**Product:** a low, self-driving carrier that goes under a loaded rack, lifts it, carries it and sets it down among people.

**Who needs it and why**
- Machine builders and system integrators put it under their own racks and link it to their own fleet control. They want a complete base, not a kit.
- 200 a year. A middle-priced product: cost matters, but reliability and low tooling cost matter as much.

**Load**
- Payload 600 kg, centre of gravity up to 500 mm above the carrying surface. It must not tip in an emergency stop.
- Rack feet at least 20 mm clear of the floor while carried.
- Lift or lower in 6 s at most. The load stays up without power.

**Size**
- Racks have 290 mm clear height and 700 mm between the legs.
- At most 1,000 mm long; turns on the spot within a 1,100 mm circle.
- At most 165 kg.

**Driving**
- 1.4 m/s loaded, on dry indoor floors.
- Ramps of 3% and floor steps of 5 mm, without losing drive.

**Energy**
- Two hours' work between charges, half of it driving loaded. A full charge takes one hour.
- It docks by itself. The existing dock grips two flat blades, 36 × 8 mm in section, 28 mm apart one above the other, centred 90 mm above the floor. They must stand at least 12 mm out from the cover. The dock gives 25 A at 55 V.
- With a flat battery it can still be pushed away.

**Safety and service**
- ISO 3691-4 for driverless trucks. Nobody's hand may be crushed as the load comes down.
- The battery can be changed on site without dismantling the lifting gear.

## Design

## What the rack and floor ask

I allow about 154 kg for the robot, so the gross weight is 754 × 9.81 = 7,400 N. The lift raises 600 kg plus 36 kg of its own parts: 6.2 kN.

With 290 mm under the rack, I set the lowered top at 265 mm and the stroke at 60 mm. The first 25 mm closes the gap and the rest lifts the feet.

A 3% ramp takes 222 N. Rolling drag, assumed at 2%, takes 148 N.

## The main choices

| Question | Chosen | Alternative, and why it loses |
|---|---|---|
| Steering | two driven wheels on the middle line | steered drive units need two more motors and a swivel above each wheel |
| Wheel contact | three rockers | springs pressing each drive wheel with 1,190 N push 2,380 N in all; the empty robot weighs 1,510 N, so its casters lift |
| Lift | three screw jacks | a scissor with 400 mm arms folded to 50 mm lies at 7.2° and needs 6.2 / tan 7.2° = 49 kN |
| Guiding | the jacks' own rams | one central jack needs separate guides for 600 × 2.4 × 0.5 = 720 N m in a stop |
| Keeping level | one belt, one motor | three motors need three drivers, and one that lags tilts the load |

## Six wheels that all carry

Each side rocker joins a drive wheel and a rear caster. A cross rocker joins the two front casters. The three pivots make a three-point stand. With the casters trailing, a drive wheel gets 315/495 × ½ × 175/355 = 0.157 of the gross weight, or about 1,190 N with the drive's own weight.

The rockers swing 3° each way. A 3% ramp is 1.7°, and a side rocker is free for 1.9° before polyurethane rings cushion it. Two buffers under the cross rocker let the front casters resist roll.

The side pivots are the rear tipping line, so they stand 135 mm high. With the load raised, its centre is 690 mm above them. The front casters unload at 9.81 × 726 × 180 / (600 × 690) = 3.1 m/s², counting 126 kg of chassis, lift and cross rocker. With the pivots at axle height, a load 45 mm aft would unload them at 9.81 × (126 × 180 + 600 × 135) / (600 × 762.5) = 2.2 m/s², less than the brakes' 2.4.

## Driving torque

A 2.39 N m servo on a 12:1 right-angle reducer gives about 26 N m at the wheel. Two 125 mm wheels then push 2 × 26 / 0.0625 = 832 N, against the 370 N needed. At 3,000 rpm the robot runs at 1.64 m/s. Starting up the ramp needs tyre grip of about 0.24, an estimate to be tested.

The wheel turns on two 45 × 68 bearings on a hollow spindle, so the shaft inside carries torque only. The motor lies lengthwise, tilted up 15°, which takes it over the floor plate.

## Raising the load

The three Tr 20 × 4 screws stand on a 108 mm radius. Their lead angle is 4° and the friction angle about 6°, so they hold without power. Each bronze nut pushes a chromed 60 mm ram through a PTFE-lined bush.

At a screw efficiency of 0.38 the lift needs 6,200 × 0.004 / (2π × 0.38) = 10.4 N m. Through the 15:1 reducer at 0.88 that is 0.79 N m, against the motor's 1.27. The belt loads the reducer's shaft with 970 N at most; the shaft is rated for 1,200 N at its middle, where the belt runs. Collars and washers stop the nuts 2 mm beyond the stroke.

## Pieces at 200 a year

This volume favours cut plate and turned parts over castings. The cover is large enough to earn a forming tool.

| Pieces | Material | Process and what it asks |
|---|---|---|
| Floor plate, rails, gussets, rocker arms | S355 | laser (cross arm: plasma), weld, powder; flat outlines, threads made after welding |
| Lift base, carrier | S355 | laser, then machined jack seats |
| Pivot blocks, reducer seat | 6061 | milled from solid, anodised |
| Load plate | 6061 | milled from tooling plate, powder-coated |
| Pivot pins, drive shafts | 42CrMo4 | turned, slots milled |
| Wheel cores, spindles, jack feet, rams | C45 | turned; rams ground and chromed |
| Jack tubes | 6061 | bored from drawn tube |
| Body wall; deck and hood | S235; DC01 | laser, rolled corners, welded |
| Cover | ABS | pressure formed with 1° draft, routed |
| Charging blades; insulator | brass; acetal | milled |

Motors, reducers, bearings, screws and nuts, tyres, casters, belt, battery and most of the electronics are bought.

## People, power and cables

Two safety lidars at opposite corners look all round. Pressure-sensitive bumpers run round both ends. The lowered plate comes within 16 mm of the hood, so a sensing edge under the plate covers the hood's rim and a mat covers each lidar. A safety controller opens two contactors in series.

The battery is 48 V, 20 Ah. Motor leads have a slack bow for the rockers. Most of the control end's leads part at two connectors, and only the battery's own leads lie over the battery.

## Assembly and service

1. Weld and coat the frame, then bolt on the pivot blocks.
2. Fit the complete rockers with pins and keepers.
3. Build jacks, gearmotor and belt on the lift base, and lower it onto the rails.
4. Add electrics and battery.
5. Lower the dressed body over them; fit bumpers, carrier, deck, lids and load plate.

For a battery change, the load plate, two lids and the deck come off; the hood's opening passes over the carrier. The belt is tensioned through a hatch underneath.

## Check against the brief

Not yet in the model that follows: load cells, low scanners, longer rear bumper and larger casters. All four hold up its release.

| Target | Verdict |
|---|---|
| 290 mm height, 700 mm width | met: 265 and 600 mm |
| 1,000 mm length, 1,100 mm circle | met: 865 mm over the blades, about 985 mm; the rear bumper can grow 50 mm within both |
| 165 kg | to be weighed; by estimate 86 chassis + 18 side rockers + 7 wheels + 5 cross rocker + 2 casters + 36 lift = 154 kg, above my own aim of 130 kg, before cells, scanners, longer bumper and larger casters, which must share the 11 kg left |
| Feet 20 mm clear | met off ramps: 35 mm level, about 28 mm at a leg 350 mm out when the chassis leans 1.2°; a 5 mm step can take 5 mm of that, leaving 23 mm. A load plate 5 mm thinner than these 20 mm would leave 18 mm. At a ramp's foot, a rack foot 500 mm ahead of the middle loses 0.03 × 185 = 6 mm more: the rack's length is to be asked and the stroke checked with it |
| Lift in 6 s | met: 60 / 13.3 = 4.5 s |
| Load stays up | met: lead angle 4° against about 6° of friction; the motor's spring brake adds 2 × 15 = 30 N m, against 3.9 without friction |
| 600 kg, no tipping | met for a centred 600 kg: brakes give about 2.4 m/s², the limit is 3.1; open for lighter loads |
| 1.4 m/s, 3% ramp | met for speed and force: 1.64 m/s, 832 N; the tyres' grip is to be tested |
| 5 mm steps | not met from a standstill: the 65 mm front casters, under about 2,600 N, ask 2,600 × tan 32.2° = 1,640 N, above the drives' capped 1,600 N, so larger casters must be worked out. Rolling over is to be tested; each drive wheel should keep over half its load |
| Two hours' work | to be tested; 960 Wh × 0.8 / 250 W, an assumed mean, is about 3 h |
| One-hour charge | to be tested; 20 Ah / 25 A = 0.8 h before the current tapers |
| Dock blades | met for the blades' size and place: 36 × 8 mm, 28 mm apart, over 14 mm out of the plate round them, but 10 mm out of the rib between them, which must drop from 5 to 3 mm unless the dock's jaws clear it; not yet for the dock, which must clear the longer bumper |
| Docking by itself | to be tested; a camera reads codes on the floor |
| Pushing when flat | met with 24 V at the front inlet, by about 148 N loaded plus the gears' drag, to be measured; with no supply, hub caps and six screws a side must come out |
| ISO 3691-4, hand protection | not met until the low scanners, longer rear bumper and load cells are in; the rest, hands included, to be tested. Nothing yet guards a hand under the rack's feet: a field of the low scanners or another device must |
| Battery change | met: jacks and carrier stay in place; load plate, lids and deck come off |
| Cost | not costed; quotes for 200 a year are needed before release |
| Link to fleet control | not shown: radio and computer are in the model, the protocol is to be agreed with the buyer |

The trade-offs, the first three only with a change:
- A load of full height must lie within 45 mm of the middle. With it 45 mm aft the front casters unload at 2.46 m/s², and the drives' full peak of 66 N m a wheel would start it at 2 × 66 / 0.0625 / 754 = 2.8 m/s². At 80 mm aft the front casters unload at 1.96 m/s², less than the brakes give. The same brakes stop a lighter load harder: 500 kg at about 2.4 × 754 / 654 = 2.8 m/s², while with it 45 mm aft the front casters unload at 9.81 × (126 × 180 + 500 × 135) / (500 × 690) = 2.56 m/s². Even a centred 300 kg is stopped at up to 2.4 × 754 / 454 = 4.0 m/s² and unloads them at 3.6, unless the tyres slide first; the braking must be matched to such loads. Each jack needs a load cell, for which room must still be found, so that the robot refuses a load too far off; the limit, inside 45 mm, is to be worked out for each weight. The drivers ramp each start and cap each wheel at 50 N m: 2 × 50 / 0.0625 / 754 = 2.1 m/s²; steps are to be tested with it.
- The lidars scan about 220 mm above the floor, so only the bumper meets lower obstacles. A stop from 1.4 m/s takes 1.4² / (2 × 2.4) = 0.41 m at a tyre grip of (754 × 2.4 − 148) / 2,380 = 0.7 by the drive wheels' load at rest (more when braking forwards, which takes load off them), and longer with less grip and the reaction time, so each end also needs a safety scanner low enough to see someone lying down; its place and cost are to be worked out.
- The charging blades stand 5 mm beyond the rear bumper. They would hit a leg first, so that bumper must reach past them by its switching travel plus the stopping distance at docking speed; the dock's room for it is to be checked.
- Each drive shaft and its flange are reamed together and must stay a pair.
- Belt and reducer ratings, and the charging socket's 32 A, need the suppliers' confirmation.

design.py (build123d, millimetres) builds the pieces and their assembly, and ends with product, the parts list, where each made piece names the folder of its shop programs. Its other words: bodies: what moves as one, the first standing still; joins: how the copies of a body hold; joints: a tree, each at 0 in the pose drawn; stops: copies that meet at the end of a range; couples: gears, screws, belts and cables; rolls: how it runs on the floor; cables: drawn only; order: each copy with the way it comes from, and how far; show: about six seconds of the product at work; along: threaded on before the wire is fixed; carries: the load of its use; yearly: how many are made in a year; spec: the ratings, loads, sizes and flows of such a product; drives: what moves each axis; tools: tool points with their payload; tolerances: datums, sizes and fits that matter, by piece. Part 1 of 4:

FILE: design.py
"""Collaborative mobile platform: a 600 kg lifter on two differential wheels. The control end (rear) is +x, the left side -y."""
from math import atan2, cos, degrees, pi, radians, sin, sqrt, tan

from build123d import *


LENGTH, WIDTH, HEIGHT, STROKE, PAYLOAD = 860, 600, 265, 60, 600
SIDES = (-1, 1)  # left, right
CORNERS = [(1, 1), (-1, 1), (-1, -1), (1, -1)]
PITCH = {3: 0.5, 4: 0.7, 5: 0.8, 6: 1, 8: 1.25}
CLEAR = {3: 3.4, 4: 4.5, 5: 5.5, 6: 6.6, 8: 9}
LOOSE = {4: 5, 5: 6.6}  # holes in rolled and welded sheet work
SINK = 2.24  # ISO 10642 head over thread diameter
LEAD_IN, EDGE_BREAK = 0.5, 0.3
PILOT_PLAY = 0.04
RAIL_THREAD, GUSSET_THREAD, END_THREAD, SHAFT_THREAD, CORE_THREAD = (6, 15), (4, 10), (8, 15), (6, 14), (5, 12)  # blind threads: size and depth
TUBE_THREAD, RAM_THREAD, BLADE_THREAD = (5, 12), (6, 15), (4, 12)

# Body wall, deck and hood
BODY_X, BODY_Y, BODY_R, WALL_T = 406, 276, 58, 2
CORNER_X, CORNER_Y = BODY_X - BODY_R, BODY_Y - BODY_R
DECK_Z, DECK_T = 200, 2
WALL_TOP = DECK_Z - DECK_T
SEAM = 0.4  # root gap of butt welds
TOP_FRAME_W, TOP_FRAME_T, ACCESS_D = 22, 4, 11
SCREW_IN = 15
DECK_SCREWS = [(x, s * (BODY_Y - SCREW_IN)) for s in SIDES for x in (-342, -230, 0, 230, 342)] + [(a * (BODY_X - SCREW_IN), b * 212) for a, b in CORNERS]
TAB_W, TAB_L, TAB_R, TAB_HOLE, RELIEF_W, RELIEF_H = 30, 22, 2, 14, 2.5, 6
TABS = [(x, s * BODY_Y, 90 * s) for s in SIDES for x in (-205, -100, 215)] + [(a * BODY_X, b * 60, 90 - 90 * a) for a, b in CORNERS]
TAB_SCREWS = [(x - TAB_HOLE * cos(radians(a)), y - TAB_HOLE * sin(radians(a))) for x, y, a in TABS]
HOOD_X, HOOD_Y, HOOD_R, HOOD_T, HOOD_LAND = 298, 212, 40, 1.5, 6
HOOD_TOP, HOOD_LID_T, HOOD_PLAY, HOOD_OPENING = 225, 3, 3, (532, 348)  # the opening passes over the carrier
LID_Z, LID_X, LID_Y, LID_R, LID_T, LID_SEAM, LID_SHOULDER = HOOD_TOP + HOOD_LID_T, 280, 188, 20, 1.5, 0.5, 3  # two service lids slide out from round the jacks
LID_SCREWS = [(x, s * 181) for s in SIDES for x in (-240, -80, -28, 110, 240)]
GUARD_IN, GUARD_W, GUARD_H, MAT_D, MAT_T = 2, 14, 14, 64, 5  # under the load plate: a sensing edge over the hood's rim, and a mat over each lidar
GUARD_LEAD = (-150, 0)
LIDAR_X, LIDAR_Y, LIDAR_D, LIDAR_WINDOW = 318, 216, 50, 56
LIDAR_SLOT, LIDAR_SLOT_OUT = (62, 6), 8  # each lidar's window runs out into a slot across the deck's corner, so far out from the corner's centre
LIDAR_Z, LIDAR_BASE, LIDAR_BASE_H, LIDAR_H, LIDAR_HOLES = 151, 60, 42, 86, (44, 26)
STRAP_W, STRAP_T, SEAT_L, SEAT_T = 44, 4, 88, 4
LEVEL_SCREWS, LEVEL_PAD = [(-37, 0), (37, -14), (37, 14)], (4.5, 12, 4)  # a lidar's seat is levelled from above against three rubber pads
STRAP_TOP = LIDAR_Z - SEAT_T - LEVEL_PAD[2]
LIGHT_X, LIGHT_Y, LIGHT_Z, LIGHT_H, LIGHT_FALL = 315, 213, 174, 10, 7
DIFFUSER_Z, DIFFUSER_H, DIFFUSER_T, DIFFUSER_LEG = 153, 30, 3, 40
DIFFUSER_R = BODY_R - WALL_T - 0.1

# Silver shell and bumper
SHELL_OUT, SHELL_Z = 12, 50  # how far the shell stands out from the wall at the height of the charging port, and its lower edge
SHELL_X, SHELL_Y = BODY_X + SHELL_OUT, BODY_Y + SHELL_OUT
SHELL_SHEET, SHELL_T, SHELL_DRAFT, SHELL_GAP = 5, 3, 1, 1.5  # one formed cover: its sheet, its wall, its draft, and its shoulder's gap to the body
CREST, WAVE_R, SHOULDER_R = 186, 2100, 6
ARCH_R, FLARE_R = 70, 46
ARCH_Z = 67  # the wall's arch, behind the shell's, clears the wheel at the top of its travel
BOND_HEAD, BOND_COLLAR, SHELL_NUT_H, PORT_NUT_H, BOSS_Z = (20, 1.2), 8, 8.5, 6, 108  # bonding nuts M4 inside the shell
SHELL_FIXINGS = [(x, s * BODY_Y, 90 * s) for s in SIDES for x in (-270, -140, 140, 270)] + [(-BODY_X, s * 120, 180) for s in SIDES]
BUMPER_Z, BEAD_D, BEAD_DROP, BUMPER_END, BUMPER_FADE = 38, 17, 2.5, 72, 52  # the bead hangs below its bar, and fades into the wall at each arch
BUMPER_W = WIDTH / 2 - BODY_Y
BUMPER_FOOT, BEAD_BORE = (9, 15), 10
BAR_T, BAR_H, BAR_FOOT, BAR_END, LEAD_Y, LEAD_D = 6, 12, 10, 128, 90, 6  # the safety edge clips on the bar's dovetail
WELD_NUT, NUT_HOLE = (4, 9, 3.5), 6  # DIN 929 M4: thread, across flats and height
BAR_SCREWS = [(x, s * BODY_Y, 90 * s) for s in SIDES for x in (140, 300)] + [(BODY_X, s * 180, 0) for s in SIDES]

# Control end: thread diameter, y and z of each panel hole
STOP_AT, SOCKET_AT, KEY_AT, RELEASE_AT = (22, 0, 171), (20, -132, 175), (16, -98, 182), (12, -98, 160)
BUTTONS_AT = [(16, 86, 183), (16, 86, 161)]
ANTENNAS_AT, WHIP_OUT, WHIP_L = [(6, -165, 159), (6, 165, 159)], 19, 80
PANEL = [STOP_AT, SOCKET_AT, KEY_AT, RELEASE_AT, *BUTTONS_AT, *ANTENNAS_AT]
PANEL_PLAY = 0.3
PORT_Z, PORT_W, PORT_H, PORT_T, PORT_SCREWS = 90, 158, 80, 2, (142, 64)
WINDOW_W, WINDOW_H, WINDOW_R, BLADE_PITCH = 50, 17, 3.5, 28
BLADE_W, BLADE_T, BLADE_L, BLADE_NOSE = 36, 8, 26, 3
RIB_W, RIB_T, RIB_H = 56, 4, 5  # the rib between the blades
RIB_TENON = 40
BLADE_SCREWS, POCKET_DEPTH, TERMINAL_L, TERMINAL_HOLE = 20, 9, 20, 9  # each lead is screwed to a brass post on its blade
BLADE_TAPS = (-BLADE_SCREWS / 2, 0, BLADE_SCREWS / 2)
NOSE_W, NOSE_H, NOSE_R, NOSE_PLAY, NOSE_SHORT = 60, 54, 5, 0.5, 1
INSULATOR_W, INSULATOR_T, INSULATOR_SCREWS = 90, 8, (76, 32)
INSULATOR_H = INSULATOR_T + WELD_NUT[2] + WALL_T + SHELL_OUT

# The front has a stop button too and a 24 V inlet that frees the wheels, and the main breaker's lever lies in a window of the right side
FRONT_STOP, INLET_AT, INLET_DEPTH = (-BODY_X, -24, 180), (-BODY_X, 42, 180), 14
BREAKER_AT, BREAKER_Z, BREAKER_BODY, BREAKER_SCREWS = (100, BODY_Y, 90), 152, (64, 38, 47), (-21, 21)
BREAKER_NECK, BREAKER_WINDOW, WINDOW_CORNER, BREAKER_STUDS, STUD_OUT = (22, 24), (58, 32), 3, (44, 19), 10

# Load plate
PLATE_L, PLATE_W, PLATE_R = 808, 548, 58
PLATE_T, PAIR_R, PAIR_GAP, PLATE_CBORE, PLATE_CBORE_DEPTH, PLATE_CHAMFER = 20, 150, 80, 15, 9, 0.8
THIRDS = (0, 120, 240)

# Frame
BASE_Z, BASE_T, BAR_STOCK = 24, 8, 12
FLOOR = BASE_Z + BASE_T
RAIL_Y, RAIL_H, RAIL_FRONT, RAIL_REAR, RAIL_TAPER, RAIL_TIP = 131, 45, -390, 395, 45, 18
RAIL_TOP = FLOOR + RAIL_H  # the rails, welded all along the base plate, carry 650 N m past the hatch at 55 MPa
CROSS_BARS, GUSSETS, GUSSET_L, GUSSET_FLAT = (-249, 156), (124, 216), 81, 50
DRIVE_BAY, BAY_R, WHEEL_BAY_Y, CASTER_WELL = (-100, 54, 141), 15, 237, 124  # a reducer swings to the rear of its bay as its wheel drops
WELL_SWING = 3  # the rear wells are longer to the front, where a caster swings as it drops
LIFT_SCREWS_X, BATTERY_SCREWS_X = (-235, -130, 10, 64, 140), (200, 315)

# Drive wheels; the places along the axle are measured from the robot's middle
WHEEL_D, WHEEL_W, TRACK, CAP_D, CAP_PCD = 125, 40, 528, 104, 25
AXLE_Z, WHEEL_IN, TYRE_EDGE = WHEEL_D / 2, (TRACK - WHEEL_W) / 2, 3
CORE_D, CORE_LIP_D, CORE_LIP, CORE_RECESS_D, CORE_RECESS = 100, 62, 3, 96, 5.5
# The tread is cast on a steel band. It is pressed against the core's shoulder, behind the hub cap's rim; at 0.04, its least interference, it carries 300 N m.
BAND_T, BAND_PRESS, CORE_SHOULDER, CORE_RELIEF_D = 3, 0.09, 2.5, 90
BAND_D = CORE_D + 2 * BAND_T
CAP_T, DOWEL_D, DOWEL_L, DOWEL_HOLE = 3, 6, 12, 7
# The drive flange is pinned to the shaft and clamped to the core: 6 x 5 kN x 0.15 x 41 mm = 185 N m against the motor's full peak of 66. The shaft floats in the reducer.
FLANGE_T, FLANGE_PLAY, FLANGE_PCD, FLANGE_CBORE, SHAFT_FLOAT = 6, 0.4, 82, (10.5, 3), 1
CORE_FLOOR = WHEEL_W - CORE_RECESS
HUB_BEARING = (45, 68, 12)  # 6909
SPINDLE_GROOVE, HUB_END_PLAY = (42.5, 1.85), 0.1  # DIN 471 45, whose lugs reach R28 inside a spacer of R31
SPINDLE_FLANGE_D, SPINDLE_FLANGE, SPINDLE_PILOT_D, SPINDLE_PILOT = 84, 7, 50, 7
SPINDLE_SHOULDER_D, SPINDLE_BORE, SPINDLE_L, SPINDLE_PCD = 52, 36, 42, 68
SHAFT_D, SHAFT_NECK_D, SHAFT_HEAD_D, SHAFT_HEAD, SHAFT_IN, SHAFT_SHOULDER = 25, 30, 35, 20, 156, 227
AXLE_KEY, AXLE_KEY_DEPTH, AXLE_KEY_AT = (8, 7, 50), 4, 35  # DIN 6885 A
WASHER_D, WASHER_T = 32, 8
SHAFT_END = WHEEL_IN + CORE_FLOOR
HUB_SEAT = WHEEL_IN + CORE_LIP
HUB_CLIP = HUB_SEAT + 2 * HUB_BEARING[2]
DRIVE_RATIO, MOTOR_TILT, REDUCER_W, REDUCER_NECK = 12, 15, 80, 75
DRIVE_SERVO = dict(flange=80, pilot=70, pcd=90, screw=6, shaft=19, key_w=6, stub=35, body=95, brake=38, encoder=24)

# Rockers and casters
# The chassis rears about the side pivots, so they stand high: with 600 kg centred 500 above the raised plate the front casters unload at 3.1 m/s2,
# and with it 45 aft at 2.46. The brakes give 2.38 with gear loss and rolling drag, the drives' capped peak 2.1.
# Each drive wheel carries 1190 N at full load, and needs a friction of 0.24 to start up a 3% grade.
PIVOT_X, PIVOT_Z, CROSS_PIVOT_Z, ROCKER_Y, ROCK = 180, 135, 75, 229, 3
ARM_IN, ARM_OUT = ROCKER_Y - BAR_STOCK / 2, ROCKER_Y + BAR_STOCK / 2
ARM_LOW, ARM_HIGH, ARM_LAP = 44, 122, 45
ARM_BELLY, ARM_NECK, ARM_CROWN = (134, 58), (137, 127), (20, 32)  # a side arm passes under the breaker, and rises round its boss
CROSS_ARM_T, CROSS_ARM_FLAT = 20, 25  # all the drives' thrust on one caster gives 130 MPa at its neck
CASTER_X, CASTER_Y, CASTER_H, CASTER_D, CASTER_TRAIL, CASTER_HOLES, CASTER_PLATE_T = 335, 200, 90, 65, 20, 62, 5
PAD_W, PAD_T, PAD_TONGUE, PAD_WINDOW = 86, 10, 100, 50
STOP_X, STOP_Y, STOP_D, STOP_NECK_D, STOP_SPIGOT_D, STOP_HOLE = CASTER_X - 80, 178, 32, 16, 20, 23
# A side rocker swings freely for 1.9 degrees, which the foot of a 5% ramp asks; then a ring of 3 kN/mm cushions it, and bears 3 kN at 3 degrees.
STOP_GAP, STOP_RING, RING_GRIP = 3, 8, 0.2
STOP_LOW, STOP_HIGH = CASTER_H - STOP_GAP - STOP_RING, CASTER_H + PAD_T + STOP_GAP + STOP_RING
# Two buffers of 1.4 kN/mm spring and damp the cross rocker, so that the front casters resist roll: the chassis leans 1.2 degrees at 3 m/s2 sideways,
# or with the load 260 to one side. A 5 mm bump under one front caster leaves each drive wheel over half of its load.
BUFFER_Y, BUFFER_D, BUFFER_H, BUFFER_SQUEEZE, BUFFER_STUD, BUFFER_SEAT = 120, 40, 30, 0.5, (8, 8), (44, 40, 8)
BUFFER_Z = CASTER_H + BUFFER_SQUEEZE - BUFFER_H
HORN_X, HORN_H = (-308, -290), round(CASTER_H - (RAIL_Y + BAR_STOCK / 2) * tan(radians(ROCK)) - FLOOR, 1)  # the rails' horns end the cross rocker's swing
ROCKER_BOSS_D, ROCKER_BOSS_L, WELD_PLAY = 40, 48, 0.3
PIN_D, BUSH_D, BUSH_L, BUSH_FLANGE, BUSH_PRESS = 20, 25, 20, (32, 2), 0.04
BUSH_BORE = 20.04  # as sold; pressed in it is 20.01, on a pin of 19.96
BLOCK_L, BLOCK_W, BLOCK_H, BLOCK_GAP, BLOCK_FLOOR, BLOCK_R, BLOCK_CORNER = 56, 72, 68, 52.4, 10, 4, 6
BLOCK_SCREWS, BLOCK_DOWEL, BLOCK_DOWEL_PITCH = (36, 32), (8, 16), 40  # two dowels set the wheels' toe and take the thrust
SIDE_BLOCK_X, SIDE_BLOCK_H, SIDE_BLOCK_FLOOR, CHANNEL_W, CHANNEL_FLOOR = 170, 125, 45, 20, 22  # the side arm dips into a channel in its block's thick foot
CROSS_PIN, SIDE_PIN = (0, CROSS_PIVOT_Z - FLOOR), (PIVOT_X - SIDE_BLOCK_X, PIVOT_Z - FLOOR)
PIN_OUT, PIN_FLAT, KEEPER_T, KEEPER_W, KEEPER_L, KEEPER_HOLES = 6, 7, 3, 19, 40, 22
KEEPER_X = PIN_FLAT + 11

# Lift
# The Tr 20 x 4 screws lock themselves (lead angle 4 degrees, friction angle 6), so the load stays up without belt or brake.
JACK_R, LEAD, SCREW_D, JOURNAL_D, PULLEY_SEAT_D = 108, 4, 20, 15, 12
LIFT_BASE_T, LIFT_BASE_X = 10, (CROSS_BARS[0] - BAR_STOCK / 2, CROSS_BARS[1] + BAR_STOCK / 2)
LIFT_Z = RAIL_TOP + LIFT_BASE_T
JACK_D, JACK_BORE, JACK_PCD, JACK_TOP = 80, 62, 71, 229
FOOT_D, FOOT_DOWN, FOOT_FLANGE, FOOT_PILOT, FOOT_LIP_D, FOOT_LIP = 50, 18, 6, 5, 29, 3
JACK_BEARING, FOOT_GROOVE = (15, 35, 11), (37, 1.6)  # 7202 B and DIN 472 35
JACK_SEAT = LIFT_Z - FOOT_DOWN + FOOT_LIP
JACK_CLIP = JACK_SEAT + 2 * JACK_BEARING[2]
LOCKNUT_H, NUT_SPACER, THREAD_SPARE = 5, (15.1, 21, 3), 1.5  # the spacer brings the locknut out of the foot, and the thread runs on under the bearing
TUBE_Z = LIFT_Z + FOOT_FLANGE
GUIDE_BUSH, BUSH_SINK, JACK_PRESS = (60, 65, 40), 10, 0.09
GUIDE_BORE = 60.1  # as sold; pressed in it is 60.045, on a ram of 59.97 with its chrome
WIPER, WIPER_HEEL, WIPER_LAND = (60, 68, 7), 4, 66  # snap-in rod wiper 60 x 68 x 4/7 in its catalogue groove
VENT_D, VENT_Z = 4, 103
NUT_Z, NUT_D, NUT_L, NUT_FLANGE, NUT_PCD = 109, 36, 51, (58, 10), 47  # bronze nut with the flange of DIN 69051
RAM_D, RAM_PLAY, RAM_SPIGOT, RAM_SEAT_D = 60, 0.06, 2, 60.5  # the rams settle in their bushes before the carrier is tightened
OVERRUN = 2  # from each end of the stroke to its hard stop
SENSOR_EDGE = 2  # at half their range the sensors switch with the nut's underside so far above their axis
SENSORS_Z, SENSOR_WAY, SENSOR_NUT = [NUT_Z + lift - SENSOR_EDGE for lift in (-0.5, STROKE + 0.5)], 90, (8, 13, 4)  # they switch 0.5 beyond the stroke
SENSOR_GAP, SENSOR_L = 1.5, 34  # to the bronze flange, which factor-1 sensors of 3 mm see surely at 2.4; the ram passes at 0.5
SENSOR_FACE_D = NUT_FLANGE[0] + 2 * SENSOR_GAP
RAM_Z, SCREW_FOOT, SCREW_TOP = NUT_Z + NUT_FLANGE[1], NUT_Z - OVERRUN, NUT_Z + NUT_L + STROKE + OVERRUN
COLLAR_D, COLLAR_NOSE = 28, (20, 3)
CARRIER_T, CARRIER_END_R, CARRIER_HOLE, CARRIER_CBORE = 12, 18, 132, (11, 6.5)
NIPPLE_SINK = 3.5  # a sunk nipple over each ram greases its screw and nut once the load plate is off
CARRIER_Z = HEIGHT - PLATE_T - CARRIER_T
PULLEY_Z, PULLEY_L, PULLEY_TEETH, BELT_PITCH, BELT_W, BELT_T = 26, 37, 30, 5, 25, 1.8  # 800-5MGT-25
LIFT_MOTOR_X = -155.4  # the belt wraps each pulley by 72 degrees or more: six teeth
PULLEY_D = PULLEY_TEETH * BELT_PITCH / pi - 1.14
PULLEY_KEY_AT, SET_SCREW_UP, PULLEY_HUB_D = 17, 33.5, 32
PULLEY_W = BELT_W + 5  # over the flanges; the motor's pulley has no hub, and its set screw lies between the teeth
KEYS = {12: ((4, 4, 20), 2.5), 16: ((5, 5, 22), 3)}  # DIN 6885 A by shaft: size, and depth in the shaft
# The reducer has the catalogue face of size 70, and stands in a seat under the lift base, so that the belt runs at the middle of its stock shaft.
# It bears 1200 N there; the belt pulls 710 N on a rated lift and 970 N at the driver's limit.
LIFT_RATIO, LIFT_GEAR_D, LIFT_PILOT, LIFT_PCD, LIFT_THREAD, LIFT_AXIS_UP, LIFT_NECK = 15, 70, (52, 5), 62, (5, 10), 92, 55
LIFT_SHAFT_D, LIFT_SHAFT_L, LIFT_SHOULDER = 16, 36, (20, 8)  # lengths from the mounting face
LIFT_GEAR_Z = PULLEY_Z + PULLEY_W + LIFT_SHOULDER[1]
GEAR_SEAT, GEAR_SEAT_R, GEAR_SEAT_FLOOR, GEAR_ROOM, SHAFT_ROOM, GEAR_SLOTS = (88, 106), 8, 7, LIFT_GEAR_D + 1, 24, (56, 88)
GEAR_SEAT_Z = LIFT_GEAR_Z - GEAR_SEAT_FLOOR
TAKE_UP, SLACK_OFF = 4, 12  # the reducer's travel; slacked off, the belt has 17 mm to spare and needs 12 to pass a flange
TENSION_X, TENSION_BLOCK, TENSION_UP, TENSION_HOLES = -93, (10, 40, 20), 11, 26  # a bolt in this block, under the lift base, pushes the reducer's seat
HATCH_R, HATCH_EYE, HATCH_LAP, HATCH_T = 31, 56, 16, 3  # the belt is changed and tensioned from below
HATCH_SCREWS = [(x, s * y) for s in SIDES for x, y in ((111, 42), (-3, 108), (-106, 99), (-192, 53))]
LIFT_SERVO = dict(flange=60, pilot=50, pcd=70, screw=5, shaft=14, key_w=5, stub=30, body=85, brake=32, encoder=22)

# Electrics
CAMERA_HOLE, CAMERA_EARS = 52, 72
# The sealed camera and its ring light look at the floor through a matt black shroud with no pane, which shuts the belt's bay off from them.
SHROUD_BORE, SHROUD_D, SHROUD_ROOF, SHROUD_SPIGOT, SHROUD_PLAY = 90, 95, 3, (48, 3), 0.5
SHROUD_L = RAIL_TOP - BASE_Z + HATCH_T
RELAY_AT, RELAY_W, RELAY_H, RELAY_EARS, RELAY_PLUG_X, RELAY_PLUG_H = (47, 0), 28, 40, 72, -6, 10
RELAY_PLUGS = {"left brake": -24, "left driver": -12, "inlet": 0, "right driver": 12, "right brake": 24}
DIN_Y, DIN_X, DIN_SCREWS_X = 92, (-12, 168), (3, 153)  # EN 60715 top-hat rail 35 x 7.5
DRIVER_PITCH, DRIVER_Y, LIFT_DRIVER_AT = GUSSETS[1] - GUSSETS[0], 163, (-165, 92)
DRIVER_H, DRIVER_PLUG_H = 76, 20
DRIVER_PLUGS = {"encoder": (-30, 9), "brake": (-10, 9), "motor": (10, 9), "limits": (30, 9), "bus in": (-30, -9), "safety": (-10, -9), "supply": (10, -9), "bus out": (30, -9)}
CHOPPER_AT, CHOPPER_H, CHOPPER_HOLES = (84, -180), 70, 62
COUPLER_X, COUPLER_Y, COUPLER_POSTS, COUPLER_AXIS = 262, 152, (52, 146), 18  # the body's leads part at a connector on each side of the battery
BOARD_PLUGS = {"J1": (-30, 27), "J2": (-33, -27), "J3": (-15, -27), "J4": (15, -27), "J5": (33, -27)}  # supply and bus, lights
BOARD_AT, BOARD_L, BOARD_W, BOARD_T, BOARD_HOLES, BOARD_UP = (-170, -85), 110, 70, 1.6, (100, 60), 10
LIFT_WINDOWS = [(64, 30, LIFT_DRIVER_AT), *[(84, 50, (60, s * 88)) for s in SIDES]]  # in the lift base: length, width, middle; the electrics cover them
TRAY_AT, TRAY_L, TRAY_W, TRAY_T, POST_H, STUD_L = (-318, 103), 124, 116, 6, 100, 6
TRAY_POSTS = [(-54, -48), (-54, -13), (54, -48), (54, 10)]
TRAY_TAPS = [(x, y) for x in (-54, 54) for y in (-26, 40)]
TRAY_TOP = FLOOR + POST_H + TRAY_T
HARNESS_X, HARNESS_Y, HARNESS_T, HARNESS_LUG = (-104, -18), (137, 163), 3, 14  # the long cable runs are tied to a bar on each side
HARNESS_POST_Y, TIES_X, TIE_W, TIE_T, LOOM_H = 129, (-86, -40), 4.8, 1.2, 7
HARNESS_TOP = LIFT_Z + POST_H + HARNESS_T
BATTERY_X, BATTERY_Y, BATTERY_Z, BATTERY_EAR = (172, 342), 120, (35, 178), 3

UP, DOWN, REAR, FRONT = (0, 0, 1), (0, 0, -1), (1, 0, 0), (-1, 0, 0)
CUT = Mode.SUBTRACT


# Patterns and places

def polar(r, angle, centre=(0, 0)):
    return centre[0] + r * cos(radians(angle)), centre[1] + r * sin(radians(angle))


def circle(pcd, count, start=0, centre=(0, 0)):
    return [polar(pcd / 2, start + 360 * k / count, centre) for k in range(count)]


def grid(along, across, centre=(0, 0)):
    return [(centre[0] + a * along / 2, centre[1] + b * across / 2) for a, b in CORNERS]


def at(point, way=UP, x_dir=None):
    """A place at point whose z points along way."""
    return Location(Plane(point, x_dir=x_dir or (REAR if abs(way[0]) < 0.5 else (0, 1, 0)), z_dir=way))


def on_wall(spot, z, out=0):
    """A place on the body wall, with z pointing outward and y up."""
    x, y, angle = spot
    return at((*polar(out, angle, (x, y)), z), (*polar(1, angle), 0), (*polar(1, angle + 90), 0))


def shell_out(z):
    """How far the shell's face stands out from the wall at a height."""
    return SHELL_OUT - (z - PORT_Z) * tan(radians(SHELL_DRAFT))


JACKS = [polar(JACK_R, a) for a in THIRDS]
JACK_SCREWS = circle(JACK_PCD, 4, 45)
NUT_SCREWS = circle(NUT_PCD, 4, 45)
PLATE_SCREWS = [polar(s * PAIR_GAP / 2, a + 90, polar(PAIR_R, a)) for a in THIRDS for s in SIDES]
CARRIER_SCREWS = [p for jack in JACKS for p in circle(NUT_PCD, 4, 45, jack)]
FOOT_SCREWS = [p for jack in JACKS for p in circle(JACK_PCD, 4, 45, jack)]
LIFT_SCREWS = [(x, s * RAIL_Y) for s in SIDES for x in LIFT_SCREWS_X]
GEAR_TRAVEL, GEAR_MIDDLE = TAKE_UP + SLACK_OFF, (LIFT_MOTOR_X + (SLACK_OFF - TAKE_UP) / 2, 0)
GEAR_SCREWS, GEAR_SEAT_SCREWS = circle(LIFT_PCD, 4, 45), grid(*GEAR_SLOTS, GEAR_MIDDLE)
CAMERA_SCREWS = [(0, s * CAMERA_EARS / 2) for s in SIDES]
SHROUD_SCREWS, RELAY_SCREWS = circle(CAMERA_EARS, 2), circle(RELAY_EARS, 2, 90, RELAY_AT)
DIN_SCREWS = [(x, s * DIN_Y) for s in SIDES for x in DIN_SCREWS_X]
LIFT_DRIVER_SCREWS = [(LIFT_DRIVER_AT[0] + s * DRIVER_PITCH / 2, LIFT_DRIVER_AT[1]) for s in SIDES]
BOARD_FIXINGS = grid(*BOARD_HOLES) + [(0, s * BOARD_HOLES[1] / 2) for s in SIDES]
BOARD_POSTS = [(BOARD_AT[0] + x, BOARD_AT[1] + y) for x, y in BOARD_FIXINGS]
SIDE_FIXINGS, CROSS_FIXINGS = [p for s in SIDES for p in grid(*BLOCK_SCREWS, (SIDE_BLOCK_X, s * ROCKER_Y))], grid(*BLOCK_SCREWS[::-1], (-CASTER_X, 0))
BLOCK_FIXINGS = SIDE_FIXINGS + CROSS_FIXINGS
BLOCK_DOWELS = [p for s in SIDES for p in circle(BLOCK_DOWEL_PITCH, 2, 0, (SIDE_BLOCK_X, s * ROCKER_Y))] + circle(BLOCK_DOWEL_PITCH, 2, 90, (-CASTER_X, 0))
TENSION_SCREWS, CHOPPER_SCREWS = circle(TENSION_HOLES, 2, 90, (TENSION_X, 0)), circle(CHOPPER_HOLES, 2, 90, CHOPPER_AT)
COUPLER_SCREWS = [(COUPLER_X + a * COUPLER_POSTS[0] / 2, s * COUPLER_POSTS[1]) for s in SIDES for a in SIDES]
POSTS = [(TRAY_AT[0] + x, s * (TRAY_AT[1] + y)) for s in SIDES for x, y in TRAY_POSTS]
HARNESS_POSTS = [(x, s * HARNESS_POST_Y) for s in SIDES for x in HARNESS_X]
CASTERS = [(a * CASTER_X, s * CASTER_Y) for a in (1, -1) for s in SIDES]
STOP_POSTS, BUFFERS = [(STOP_X, s * STOP_Y) for s in SIDES], [(-CASTER_X, s * BUFFER_Y) for s in SIDES]
SPINDLE_SCREWS = circle(SPINDLE_PCD, 6)
ARM_SCREWS = circle(SPINDLE_PCD, 6, -MOTOR_TILT, (0, AXLE_Z))
CAP_SCREWS, SHAFT_DOWELS, FLANGE_SCREWS = circle(CAP_PCD, 3), circle(CAP_PCD, 3, 60), circle(FLANGE_PCD, 6)
STRAP_TAPS = [polar(v, 45, polar(u, -45, (LIDAR_X, LIDAR_Y))) for u, v in LEVEL_SCREWS]
BLADES = [s * BLADE_PITCH / 2 for s in SIDES]
BLADE_FIXINGS, TERMINALS = grid(BLADE_SCREWS, BLADE_PITCH), [(0, z) for z in BLADES]
BUMPER_FIXINGS = BAR_SCREWS + [(-x, -y, a + 180) for x, y, a in BAR_SCREWS]
BUMPER_LEADS = [(BODY_X, LEAD_Y, 0), (-BODY_X, -LEAD_Y, 180)]


# Features, added to the part that is being built

def plan(length, width, r=0, centre=(0, 0), z=0):
    with BuildSketch(Plane.XY.offset(z)) as sketch:
        with Locations(centre):
            RectangleRounded(length, width, r) if r else Rectangle(length, width)
    return sketch.sketch


def pad(length, width, z0, z1, r=0, centre=(0, 0), mode=Mode.ADD):
    extrude(plan(length, width, r, centre, z0), z1 - z0, dir=UP, mode=mode)


def disc(d, z0, z1, spots=((0, 0),), mode=Mode.ADD):
    with Locations(*[(x, y, (z0 + z1) / 2) for x, y in spots]):
        Cylinder(d / 2, z1 - z0, mode=mode)


def peg(d, length, start, way, mode=Mode.ADD):
    with Locations(at(start, way)):
        Cylinder(d / 2, length, align=(Align.CENTER, Align.CENTER, Align.MIN), mode=mode)


def half_section(points):
    """The half section of a round piece, from (diameter, z) corners."""
    with BuildSketch(Plane.XZ) as sketch:
        Polygon(*[(d / 2, z) for d, z in points], align=None)
    return sketch.sketch


def turn(points, mode=Mode.ADD):
    revolve(half_section(points), Axis.Z, mode=mode)


def blind(d, depth, start, way):
    """A drilled hole that ends in the drill's point."""
    peg(d, depth, start, way, CUT)
    with Locations(at(Vector(start) + Vector(way) * depth, way)):
        Cone(d / 2, 0, 0.3 * d, align=(Align.CENTER, Align.CENTER, Align.MIN), mode=CUT)


def tapped(m, depth, start, way):
    """A blind thread, drilled three pitches deeper."""
    peg(m, depth, start, way, CUT)
    blind(m - PITCH[m], depth + 3 * PITCH[m], start, way)


def sunk(m, start, way):
    """The countersink for an ISO 10642 head."""
    with Locations(at(start, way)):
        Cone(SINK * m / 2, m / 2, (SINK - 1) * m / 2, align=(Align.CENTER, Align.CENTER, Align.MIN), mode=CUT)


def rims(part, d):
    return part.edges().filter_by(GeomType.CIRCLE).filter_by(lambda edge: abs(2 * edge.radius - d) < 1e-3)


def key_outline(size, plane):
    with BuildSketch(plane) as sketch:
        SlotOverall(size[2], size[0])
    return sketch.sketch


def keyway(size, radius, depth, z):
    """A closed keyway on the +x side of a shaft along z."""
    extrude(key_outline(size, Plane((radius - depth, 0, z), x_dir=UP, z_dir=REAR)), depth + 1, mode=CUT)


def pulley_keyway(d, end):
    size, depth = KEYS[d]
    keyway(size, d / 2, depth, end + PULLEY_KEY_AT)


def band(x, y, r, t, z0, z1):
    """A rolled ring of sheet, with its seam in the front end."""
    pad(2 * x, 2 * y, z0, z1, r)
    pad(2 * (x - t), 2 * (y - t), z0, z1, r - t, mode=CUT)
    pad(4 * t, SEAM, z0, z1, centre=(-x, 0), mode=CUT)


def cut_through(spot, z, d):
    """A round hole in the body wall."""
    place = on_wall(spot, z, 1)
    peg(d, WALL_T + 2, place.position, tuple(-Plane(place).z_dir), CUT)


def end_window(x0, x1):
    """The opening for the charging port's insulator."""
    extrude(Plane((x0, 0, PORT_Z), x_dir=(0, 1, 0), z_dir=REAR) * plan(NOSE_W + 2 * NOSE_PLAY, NOSE_H + 2 * NOSE_PLAY, NOSE_R), x1 - x0, mode=CUT)


def side_window(size, out, t):
    """An opening for the main breaker, in a sheet whose face lies so far out from the wall's."""
    extrude(Plane(on_wall(BREAKER_AT, BREAKER_Z, out)) * plan(*size, WINDOW_CORNER), -t, mode=CUT)


def u_path(out, end):
    """A line that runs round the rear half of the body, out from its wall."""
    x, y, r = BODY_X + out, BODY_Y + out, BODY_R + out
    with BuildLine() as path:
        FilletPolyline((end, -y), (x, -y), (x, y), (end, y), radius=r)
    return path.wire()


def belt_plan(grow):
    """The outline that runs round the four pulleys' centres."""
    with BuildSketch() as outline:
        Polygon(JACKS[0], JACKS[1], (LIFT_MOTOR_X, 0), JACKS[2], align=None)
        offset(amount=grow)
    return outline.sketch


def hatch_plan(lap):
    with BuildSketch() as outline:
        add(belt_plan(HATCH_R + lap))
        with Locations((LIFT_MOTOR_X, 0)):
            Circle(HATCH_EYE + lap)
    return outline.sketch


# Frame

BASE_TAPS = TAB_SCREWS + POSTS + COUPLER_SCREWS + CHOPPER_SCREWS


def make_base_plate():
    with BuildPart() as part:
        with BuildSketch() as blank:
            RectangleRounded(2 * BODY_X, 2 * BODY_Y, BODY_R)
            front, rear, inner = DRIVE_BAY
            for s in SIDES:
                bay = [(front, inner), (rear, inner), (rear, WHEEL_BAY_Y), (ARCH_R, WHEEL_BAY_Y), (ARCH_R, WIDTH), (-ARCH_R, WIDTH), (-ARCH_R, WHEEL_BAY_Y), (front, WHEEL_BAY_Y)]
                Polygon(*[(x, s * y) for x, y in bay][::s], align=None, mode=CUT)
            fillet(blank.vertices().filter_by_position(Axis.Y, -inner - 1, inner + 1), BAY_R)
            with Locations(*[(x - WELL_SWING / 2, y) for x, y in CASTERS[:2]]):
                SlotCenterToCenter(WELL_SWING, CASTER_WELL, mode=CUT)
            with Locations(*CASTERS[2:]):
                Circle(CASTER_WELL / 2, mode=CUT)
            add(hatch_plan(0), mode=CUT)
        extrude(amount=BASE_T)
        disc(STOP_SPIGOT_D + WELD_PLAY, 0, BASE_T, STOP_POSTS, CUT)
        disc(6, 0, BASE_T, BLOCK_FIXINGS, CUT)
        disc(BLOCK_DOWEL[0], 0, BASE_T, BLOCK_DOWELS, CUT)
        disc(5, 0, BASE_T, BASE_TAPS, CUT)
        disc(4, 0, BASE_T, HATCH_SCREWS, CUT)
    return part.part


def make_belt_hatch():
    with BuildPart() as part:
        extrude(hatch_plan(HATCH_LAP), HATCH_T)
        disc(SHROUD_D + 2 * SHROUD_PLAY, 0, HATCH_T, mode=CUT)
        disc(CLEAR[4], 0, HATCH_T, HATCH_SCREWS, CUT)
        for x, y in HATCH_SCREWS:
            sunk(4, (x, y, 0), UP)
    return part.part


def make_camera_shroud():
    c, (bore, spigot), spigot_d = LEAD_IN, SHROUD_SPIGOT, CAMERA_HOLE - SHROUD_PLAY
    with BuildPart() as part:
        turn([(SHROUD_BORE, -SHROUD_L), (SHROUD_D - 4 * c, -SHROUD_L), (SHROUD_D, 2 * c - SHROUD_L), (SHROUD_D, 0), (spigot_d, 0), (spigot_d, spigot - c),
              (spigot_d - 2 * c, spigot), (bore, spigot), (bore, -SHROUD_ROOF), (SHROUD_BORE, -SHROUD_ROOF)])
        disc(CLEAR[4], -SHROUD_ROOF, 0, SHROUD_SCREWS, CUT)
    return part.part


RAIL_NOSE = BUFFER_Z - BUFFER_SEAT[2] - FLOOR
RAIL_OUTLINE = [(RAIL_FRONT, 0), (RAIL_REAR, 0), (RAIL_REAR, RAIL_TIP), (RAIL_REAR - RAIL_TAPER, RAIL_H), (HORN_X[1] + BAR_STOCK, RAIL_H),
                (HORN_X[1], HORN_H), (HORN_X[0], HORN_H), (HORN_X[0], RAIL_NOSE), (RAIL_FRONT, RAIL_NOSE)]


def make_frame_rail():
    with BuildPart() as part:
        with BuildSketch():
            Polygon(*RAIL_OUTLINE, align=None)
        extrude(amount=BAR_STOCK)
        for x in LIFT_SCREWS_X + BATTERY_SCREWS_X:
            tapped(*RAIL_THREAD, (x, RAIL_H, BAR_STOCK / 2), (0, -1, 0))
    return part.part


def make_buffer_seat():
    length, width, thickness = BUFFER_SEAT
    with BuildPart() as part:
        pad(length, width, 0, thickness, 4)
        disc(BUFFER_STUD[0], 0, thickness, mode=CUT)
    return part.part


def make_cross_bar():
    with BuildPart() as part:
        pad(2 * RAIL_Y - BAR_STOCK, RAIL_H, 0, BAR_STOCK, centre=(0, RAIL_H / 2))
    return part.part


GUSSET_TAP = DRIVER_Y - RAIL_Y - BAR_STOCK / 2
GUSSET_OUTLINE = [(0, 0), (GUSSET_L, 0), (GUSSET_L, RAIL_TIP), (GUSSET_FLAT, RAIL_H), (0, RAIL_H)]


def make_gusset():
    with BuildPart() as part:
        with BuildSketch():
            Polygon(*GUSSET_OUTLINE, align=None)
        extrude(amount=BAR_STOCK)
        tapped(*GUSSET_THREAD, (GUSSET_TAP, RAIL_H, BAR_STOCK / 2), (0, -1, 0))
    return part.part


# Rockers

KEEPER_SCREWS = circle(KEEPER_HOLES, 2, 90, (KEEPER_X, 0))
BLOCK_DOWEL_SEAT = BLOCK_DOWEL[0] + 0.03  # the dowels are tight in the base plate, and the block slips over them
# Height, floor, pin, the keeper's threads, and the cheeks that have them: the side block serves left and right, with its keeper in front of the pin
CROSS_BLOCK = (BLOCK_H, BLOCK_FLOOR, CROSS_PIN, [(x, CROSS_PIN[1] + z) for x, z in KEEPER_SCREWS], (1,))
SIDE_BLOCK = (SIDE_BLOCK_H, SIDE_BLOCK_FLOOR, SIDE_PIN, [(SIDE_PIN[0] - x, SIDE_PIN[1] + z) for x, z in KEEPER_SCREWS], SIDES)


def block_outline(height, y):
    with BuildSketch(Plane.XZ.offset(-y)) as side:
        Rectangle(BLOCK_L, height, align=(Align.CENTER, Align.MIN))
        chamfer(side.vertices().group_by(Axis.Y)[-1], BLOCK_CORNER)
    return side.sketch


def block_slot(width, floor):
    with BuildSketch(Plane.YZ) as slot:
        with Locations((0, floor)):
            RectangleRounded(width, HEIGHT, BLOCK_R, align=(Align.CENTER, Align.MIN))
    extrude(slot.sketch, BLOCK_L, both=True, mode=CUT)


def clevis(height, floor, pin, keeper_threads, cheeks):
    face = BLOCK_W / 2
    with BuildPart() as part:
        extrude(block_outline(height, 0), face, both=True)
        block_slot(BLOCK_GAP, floor)
        peg(PIN_D, BLOCK_W, (pin[0], face, pin[1]), (0, -1, 0), CUT)
        for s in cheeks:
            chamfer(rims(part, PIN_D).sort_by(Axis((0, 0, 0), (0, s, 0)))[-1], LEAD_IN)
            for x, z in keeper_threads:
                peg(5, face, (x, s * face, z), (0, -s, 0), CUT)
        disc(CLEAR[6], 0, floor, grid(*BLOCK_SCREWS), CUT)
        disc(BLOCK_DOWEL_SEAT, 0, floor, circle(BLOCK_DOWEL_PITCH, 2), CUT)
    return part.part


def make_pivot_block():
    return clevis(*CROSS_BLOCK)


def make_side_block():
    block = clevis(*SIDE_BLOCK)
    with BuildPart() as part:
        add(block)
        block_slot(CHANNEL_W, CHANNEL_FLOOR)
    return part.part


PIN_L, PIN_SLOT, PIN_SLOT_AT = BLOCK_W + PIN_OUT, KEEPER_T + 0.2, BLOCK_W - 0.1


def make_pivot_pin():
    with BuildPart() as part:
        disc(PIN_D - PILOT_PLAY, 0, PIN_L)
        chamfer(part.edges().filter_by(GeomType.CIRCLE), 2 * LEAD_IN)
        pad(PIN_D, 2 * PIN_D, PIN_SLOT_AT, PIN_SLOT_AT + PIN_SLOT, centre=(PIN_FLAT + PIN_D / 2, 0), mode=CUT)
    return part.part


def make_keeper_plate():
    with BuildPart() as part:
        pad(KEEPER_W, KEEPER_L, 0, KEEPER_T, 2, (PIN_FLAT + 0.2 + KEEPER_W / 2, 0))
        disc(CLEAR[5], 0, KEEPER_T, KEEPER_SCREWS, CUT)
    return part.part


def arm_end(pad_at):
    """The corners of an arm's end, which is notched for the caster pad at pad_at."""
    edge, top = pad_at - PAD_TONGUE, CASTER_H + PAD_T
    return [(edge, CASTER_H), (edge, top), (edge + ARM_LAP, top), (edge + ARM_LAP, top + 8)]


CROSS_ARM_END = [(CROSS_ARM_FLAT, ARM_LOW), *arm_end(CASTER_Y), (CASTER_Y - PAD_TONGUE + 5, ARM_HIGH)]


def make_side_arm():
    crown = [(PIVOT_X + s * ARM_CROWN[0], PIVOT_Z + ARM_CROWN[1]) for s in (1, -1)]
    with BuildPart() as part:
        with BuildSketch():
            Polygon((0, ARM_LOW), ARM_BELLY, *arm_end(CASTER_X), *crown, ARM_NECK, polar(SPINDLE_FLANGE_D / 2, 100, (0, AXLE_Z)), align=None)
            with Locations((0, AXLE_Z)):
                Circle(SPINDLE_FLANGE_D / 2)
        extrude(amount=BAR_STOCK)
        disc(SPINDLE_PILOT_D, 0, BAR_STOCK, [(0, AXLE_Z)], CUT)
        chamfer(rims(part, SPINDLE_PILOT_D), LEAD_IN)
        disc(CLEAR[6], 0, BAR_STOCK, ARM_SCREWS, CUT)
        disc(ROCKER_BOSS_D + WELD_PLAY, 0, BAR_STOCK, [(PIVOT_X, PIVOT_Z)], CUT)
    return part.part


def make_cross_arm():
    with BuildPart() as part:
        with BuildSketch():
            Polygon(*CROSS_ARM_END, *[(-x, z) for x, z in CROSS_ARM_END[::-1]], align=None)
        extrude(amount=CROSS_ARM_T)
        disc(ROCKER_BOSS_D + WELD_PLAY, 0, CROSS_ARM_T, [(0, CROSS_PIVOT_Z)], CUT)
    return part.part


def make_rocker_boss():
    with BuildPart() as part:
        disc(ROCKER_BOSS_D, 0, ROCKER_BOSS_L)
        disc(BUSH_D, 0, ROCKER_BOSS_L, mode=CUT)
        chamfer(part.edges().filter_by(GeomType.CIRCLE), LEAD_IN)
    return part.part


def make_caster_pad():
    with BuildPart() as part:
        pad(PAD_TONGUE + PAD_W / 2, PAD_W, 0, PAD_T, 5, ((PAD_W / 2 - PAD_TONGUE) / 2, 0))
        disc(8, 0, PAD_T, grid(CASTER_HOLES, CASTER_HOLES), CUT)
        disc(PAD_WINDOW, 0, PAD_T, mode=CUT)
        disc(STOP_HOLE, 0, PAD_T, [(STOP_X - CASTER_X, STOP_Y - CASTER_Y)], CUT)
    return part.part


def make_stop_post():
    c, low, high = LEAD_IN, STOP_LOW - FLOOR, STOP_HIGH - FLOOR
    with BuildPart() as part:
        turn([(0, -BASE_T), (STOP_SPIGOT_D - 4 * c, -BASE_T), (STOP_SPIGOT_D, 2 * c - BASE_T), (STOP_SPIGOT_D, 0), (STOP_D, 0), (STOP_D, low),
              (STOP_NECK_D, low), (STOP_NECK_D, high - c), (STOP_NECK_D - 2 * c, high), (0, high)])
        tapped(*END_THREAD, (0, 0, high), DOWN)
    return part.part


# Wheels

def make_spindle():
    c, (groove_d, groove_w), seat_d = LEAD_IN, SPINDLE_GROOVE, HUB_BEARING[0]
    pilot_d, seat, clip = SPINDLE_PILOT_D - PILOT_PLAY, HUB_SEAT - ARM_OUT, HUB_CLIP - ARM_OUT
    with BuildPart() as part:
        turn([(SPINDLE_BORE, -SPINDLE_PILOT), (pilot_d - 2 * c, -SPINDLE_PILOT), (pilot_d, c - SPINDLE_PILOT), (pilot_d, 0), (SPINDLE_FLANGE_D, 0),
              (SPINDLE_FLANGE_D, SPINDLE_FLANGE), (SPINDLE_SHOULDER_D, SPINDLE_FLANGE), (SPINDLE_SHOULDER_D, seat), (seat_d, seat),
              (seat_d, SPINDLE_L - c), (seat_d - 2 * c, SPINDLE_L), (SPINDLE_BORE + 2 * c, SPINDLE_L), (SPINDLE_BORE, SPINDLE_L - c)])
        turn([(groove_d, clip), (seat_d + 1, clip), (seat_d + 1, clip + groove_w), (groove_d, clip + groove_w)], CUT)
        disc(CLEAR[6], 0, SPINDLE_FLANGE, SPINDLE_SCREWS, CUT)
        for x, y in SPINDLE_SCREWS:
            sunk(6, (x, y, SPINDLE_FLANGE), DOWN)
    return part.part

def make_wheel_core():
    c, seat_d, floor = LEAD_IN, HUB_BEARING[1] - 0.02, CORE_FLOOR
    with BuildPart() as part:
        turn([(CORE_LIP_D, 0), (CORE_RELIEF_D, 0), (CORE_RELIEF_D, -CORE_SHOULDER), (BAND_D, -CORE_SHOULDER), (BAND_D, 0), (CORE_D, 0),
              (CORE_D, WHEEL_W - c), (CORE_D - 2 * c, WHEEL_W), (CORE_RECESS_D + 2 * c, WHEEL_W), (CORE_RECESS_D, WHEEL_W - c), (CORE_RECESS_D, floor),
              (seat_d + 2 * c, floor), (seat_d, floor - c), (seat_d, CORE_LIP), (CORE_LIP_D, CORE_LIP)])
        for x, y in FLANGE_SCREWS:
            tapped(*CORE_THREAD, (x, y, floor), DOWN)
    return part.part


def make_hub_spacer():
    """It keeps the bearings' outer rings between the core's lip and the drive flange."""
    length = SHAFT_END - HUB_CLIP - HUB_END_PLAY
    with BuildPart() as part:
        disc(HUB_BEARING[1] - 0.2, 0, length)
        chamfer(part.edges().filter_by(GeomType.CIRCLE), LEAD_IN)
        disc(CORE_LIP_D, 0, length, mode=CUT)
    return part.part


def make_drive_flange():
    with BuildPart() as part:
        disc(CORE_RECESS_D - FLANGE_PLAY, 0, FLANGE_T)
        disc(CLEAR[5], 0, FLANGE_T, FLANGE_SCREWS, CUT)
        disc(FLANGE_CBORE[0], FLANGE_T - FLANGE_CBORE[1], FLANGE_T, FLANGE_SCREWS, CUT)
        disc(DOWEL_D, 0, FLANGE_T, SHAFT_DOWELS, CUT)
        disc(4, 0, FLANGE_T, CAP_SCREWS, CUT)
        disc(CLEAR[6], 0, FLANGE_T, mode=CUT)
        sunk(6, (0, 0, FLANGE_T), DOWN)
    return part.part


def make_hub_cap():
    with BuildPart() as part:
        disc(CAP_D, 0, CAP_T)
        disc(CLEAR[4], 0, CAP_T, CAP_SCREWS, CUT)
        for x, y in CAP_SCREWS:
            sunk(4, (x, y, CAP_T), DOWN)
    return part.part


SHAFT_L = SHAFT_END - SHAFT_IN


def make_drive_shaft():
    c, seat_d, shoulder, head = LEAD_IN, SHAFT_D - 0.02, SHAFT_SHOULDER + SHAFT_FLOAT - SHAFT_IN, SHAFT_L - SHAFT_HEAD
    with BuildPart() as part:
        turn([(0, 0), (seat_d - 4 * c, 0), (seat_d, 2 * c), (seat_d, shoulder), (SHAFT_NECK_D, shoulder), (SHAFT_NECK_D, head - 5), (SHAFT_HEAD_D, head),
              (SHAFT_HEAD_D, SHAFT_L - c), (SHAFT_HEAD_D - 2 * c, SHAFT_L), (0, SHAFT_L)])
        keyway(AXLE_KEY, SHAFT_D / 2, AXLE_KEY_DEPTH, AXLE_KEY_AT)
        tapped(*SHAFT_THREAD, (0, 0, SHAFT_L), DOWN)
        for x, y in SHAFT_DOWELS:
            blind(DOWEL_D, DOWEL_HOLE, (x, y, SHAFT_L), DOWN)
    return part.part


def make_stop_washer():
    with BuildPart() as part:
        disc(WASHER_D, 0, WASHER_T)
        disc(CLEAR[8], 0, WASHER_T, mode=CUT)
        sunk(8, (0, 0, WASHER_T), DOWN)
    return part.part


# Lift

LIFT_BASE_TAPS = {6: GEAR_SEAT_SCREWS, 5: HARNESS_POSTS + TENSION_SCREWS, 4: CAMERA_SCREWS + SHROUD_SCREWS + RELAY_SCREWS + DIN_SCREWS + LIFT_DRIVER_SCREWS, 3: BOARD_POSTS}
LIFT_BASE_Y = RAIL_Y + BAR_STOCK / 2


def make_lift_base():
    front, rear = LIFT_BASE_X
    with BuildPart() as part:
        with BuildSketch():
            with Locations(((front + rear) / 2, 0)):
                RectangleRounded(rear - front, 2 * LIFT_BASE_Y, 6)
            Circle(CAMERA_HOLE / 2, mode=CUT)
            with Locations(GEAR_MIDDLE):
                SlotCenterToCenter(GEAR_TRAVEL, GEAR_ROOM, mode=CUT)
            for length, width, middle in LIFT_WINDOWS:
                with Locations(middle):
                    RectangleRounded(length, width, 12, mode=CUT)
        extrude(amount=LIFT_BASE_T)
        disc(FOOT_D, 0, LIFT_BASE_T, JACKS, CUT)
        chamfer(rims(part, FOOT_D).group_by(Axis.Z)[-1], LEAD_IN)
        disc(CLEAR[5], 0, LIFT_BASE_T, FOOT_SCREWS, CUT)
        disc(CLEAR[6], 0, LIFT_BASE_T, LIFT_SCREWS, CUT)
        for m, spots in LIFT_BASE_TAPS.items():
            disc(m, 0, LIFT_BASE_T, spots, CUT)
    return part.part


GEAR_SEAT_H, PILOT_FLOOR = RAIL_TOP - GEAR_SEAT_Z, GEAR_SEAT_FLOOR - LIFT_PILOT[1] - 0.2


def make_reducer_seat():
    with BuildPart() as part:
        with BuildSketch():
            RectangleRounded(*GEAR_SEAT, GEAR_SEAT_R)
            Circle(SHAFT_ROOM / 2, mode=CUT)
            with Locations(*grid(*GEAR_SLOTS)):
                SlotCenterToCenter(GEAR_TRAVEL, CLEAR[6], mode=CUT)
        extrude(amount=GEAR_SEAT_H)
        disc(GEAR_ROOM, GEAR_SEAT_FLOOR, GEAR_SEAT_H, mode=CUT)
        disc(LIFT_PILOT[0], PILOT_FLOOR, GEAR_SEAT_FLOOR, mode=CUT)
        chamfer(rims(part, LIFT_PILOT[0]).sort_by(Axis.Z)[-1], LEAD_IN)
        disc(CLEAR[5], 0, GEAR_SEAT_FLOOR, GEAR_SCREWS, CUT)
        for x, y in GEAR_SCREWS:
            sunk(5, (x, y, 0), UP)
    return part.part


def make_tension_block():
    thickness, width, height = TENSION_BLOCK
    with BuildPart() as part:
        pad(width, height, 0, thickness, centre=(0, height / 2))
        disc(6, 0, thickness, [(0, TENSION_UP)], CUT)
        for s in SIDES:
            peg(CLEAR[5], height, (s * TENSION_HOLES / 2, 0, thickness / 2), (0, 1, 0), CUT)
    return part.part


def make_jack_foot():
    c, seat_d, top, clip = LEAD_IN, JACK_BEARING[1], FOOT_FLANGE + FOOT_PILOT, JACK_CLIP - LIFT_Z
    spigot_d, pilot_d = FOOT_D - PILOT_PLAY, JACK_BORE - PILOT_PLAY
    with BuildPart() as part:
        turn([(FOOT_LIP_D, -FOOT_DOWN), (spigot_d - 2 * c, -FOOT_DOWN), (spigot_d, c - FOOT_DOWN), (spigot_d, 0), (JACK_D, 0), (JACK_D, FOOT_FLANGE),
              (pilot_d, FOOT_FLANGE), (pilot_d, top - c), (pilot_d - 2 * c, top), (seat_d + 2 * c, top), (seat_d, top - c),
              (seat_d, FOOT_LIP - FOOT_DOWN), (FOOT_LIP_D, FOOT_LIP - FOOT_DOWN)])
        disc(FOOT_GROOVE[0], clip, clip + FOOT_GROOVE[1], mode=CUT)
        disc(CLEAR[5], 0, FOOT_FLANGE, JACK_SCREWS, CUT)
    return part.part


TUBE_L = JACK_TOP - TUBE_Z


def make_jack_tube():
    c, groove, mouth = LEAD_IN, TUBE_L - WIPER[2], TUBE_L - BUSH_SINK
    bush = mouth - GUIDE_BUSH[2]
    with BuildPart() as part:
        turn([(JACK_BORE + 2 * c, 0), (JACK_D, 0), (JACK_D, TUBE_L), (WIPER_LAND + 2 * c, TUBE_L), (WIPER_LAND, TUBE_L - c), (WIPER_LAND, mouth + 1),
              (GUIDE_BUSH[1], mouth), (GUIDE_BUSH[1], bush), (JACK_BORE, bush), (JACK_BORE, c)])
        disc(WIPER[1], groove, groove + WIPER_HEEL, mode=CUT)
        for x, y in JACK_SCREWS:
            tapped(*TUBE_THREAD, (x, y, 0), UP)
        for z in SENSORS_Z:
            peg(8, JACK_D, (0, 0, z - TUBE_Z), (*polar(1, SENSOR_WAY), 0), CUT)
        peg(VENT_D, JACK_D, (0, 0, VENT_Z - TUBE_Z), FRONT, CUT)
    return part.part


RAM_L = CARRIER_Z + RAM_SPIGOT - RAM_Z
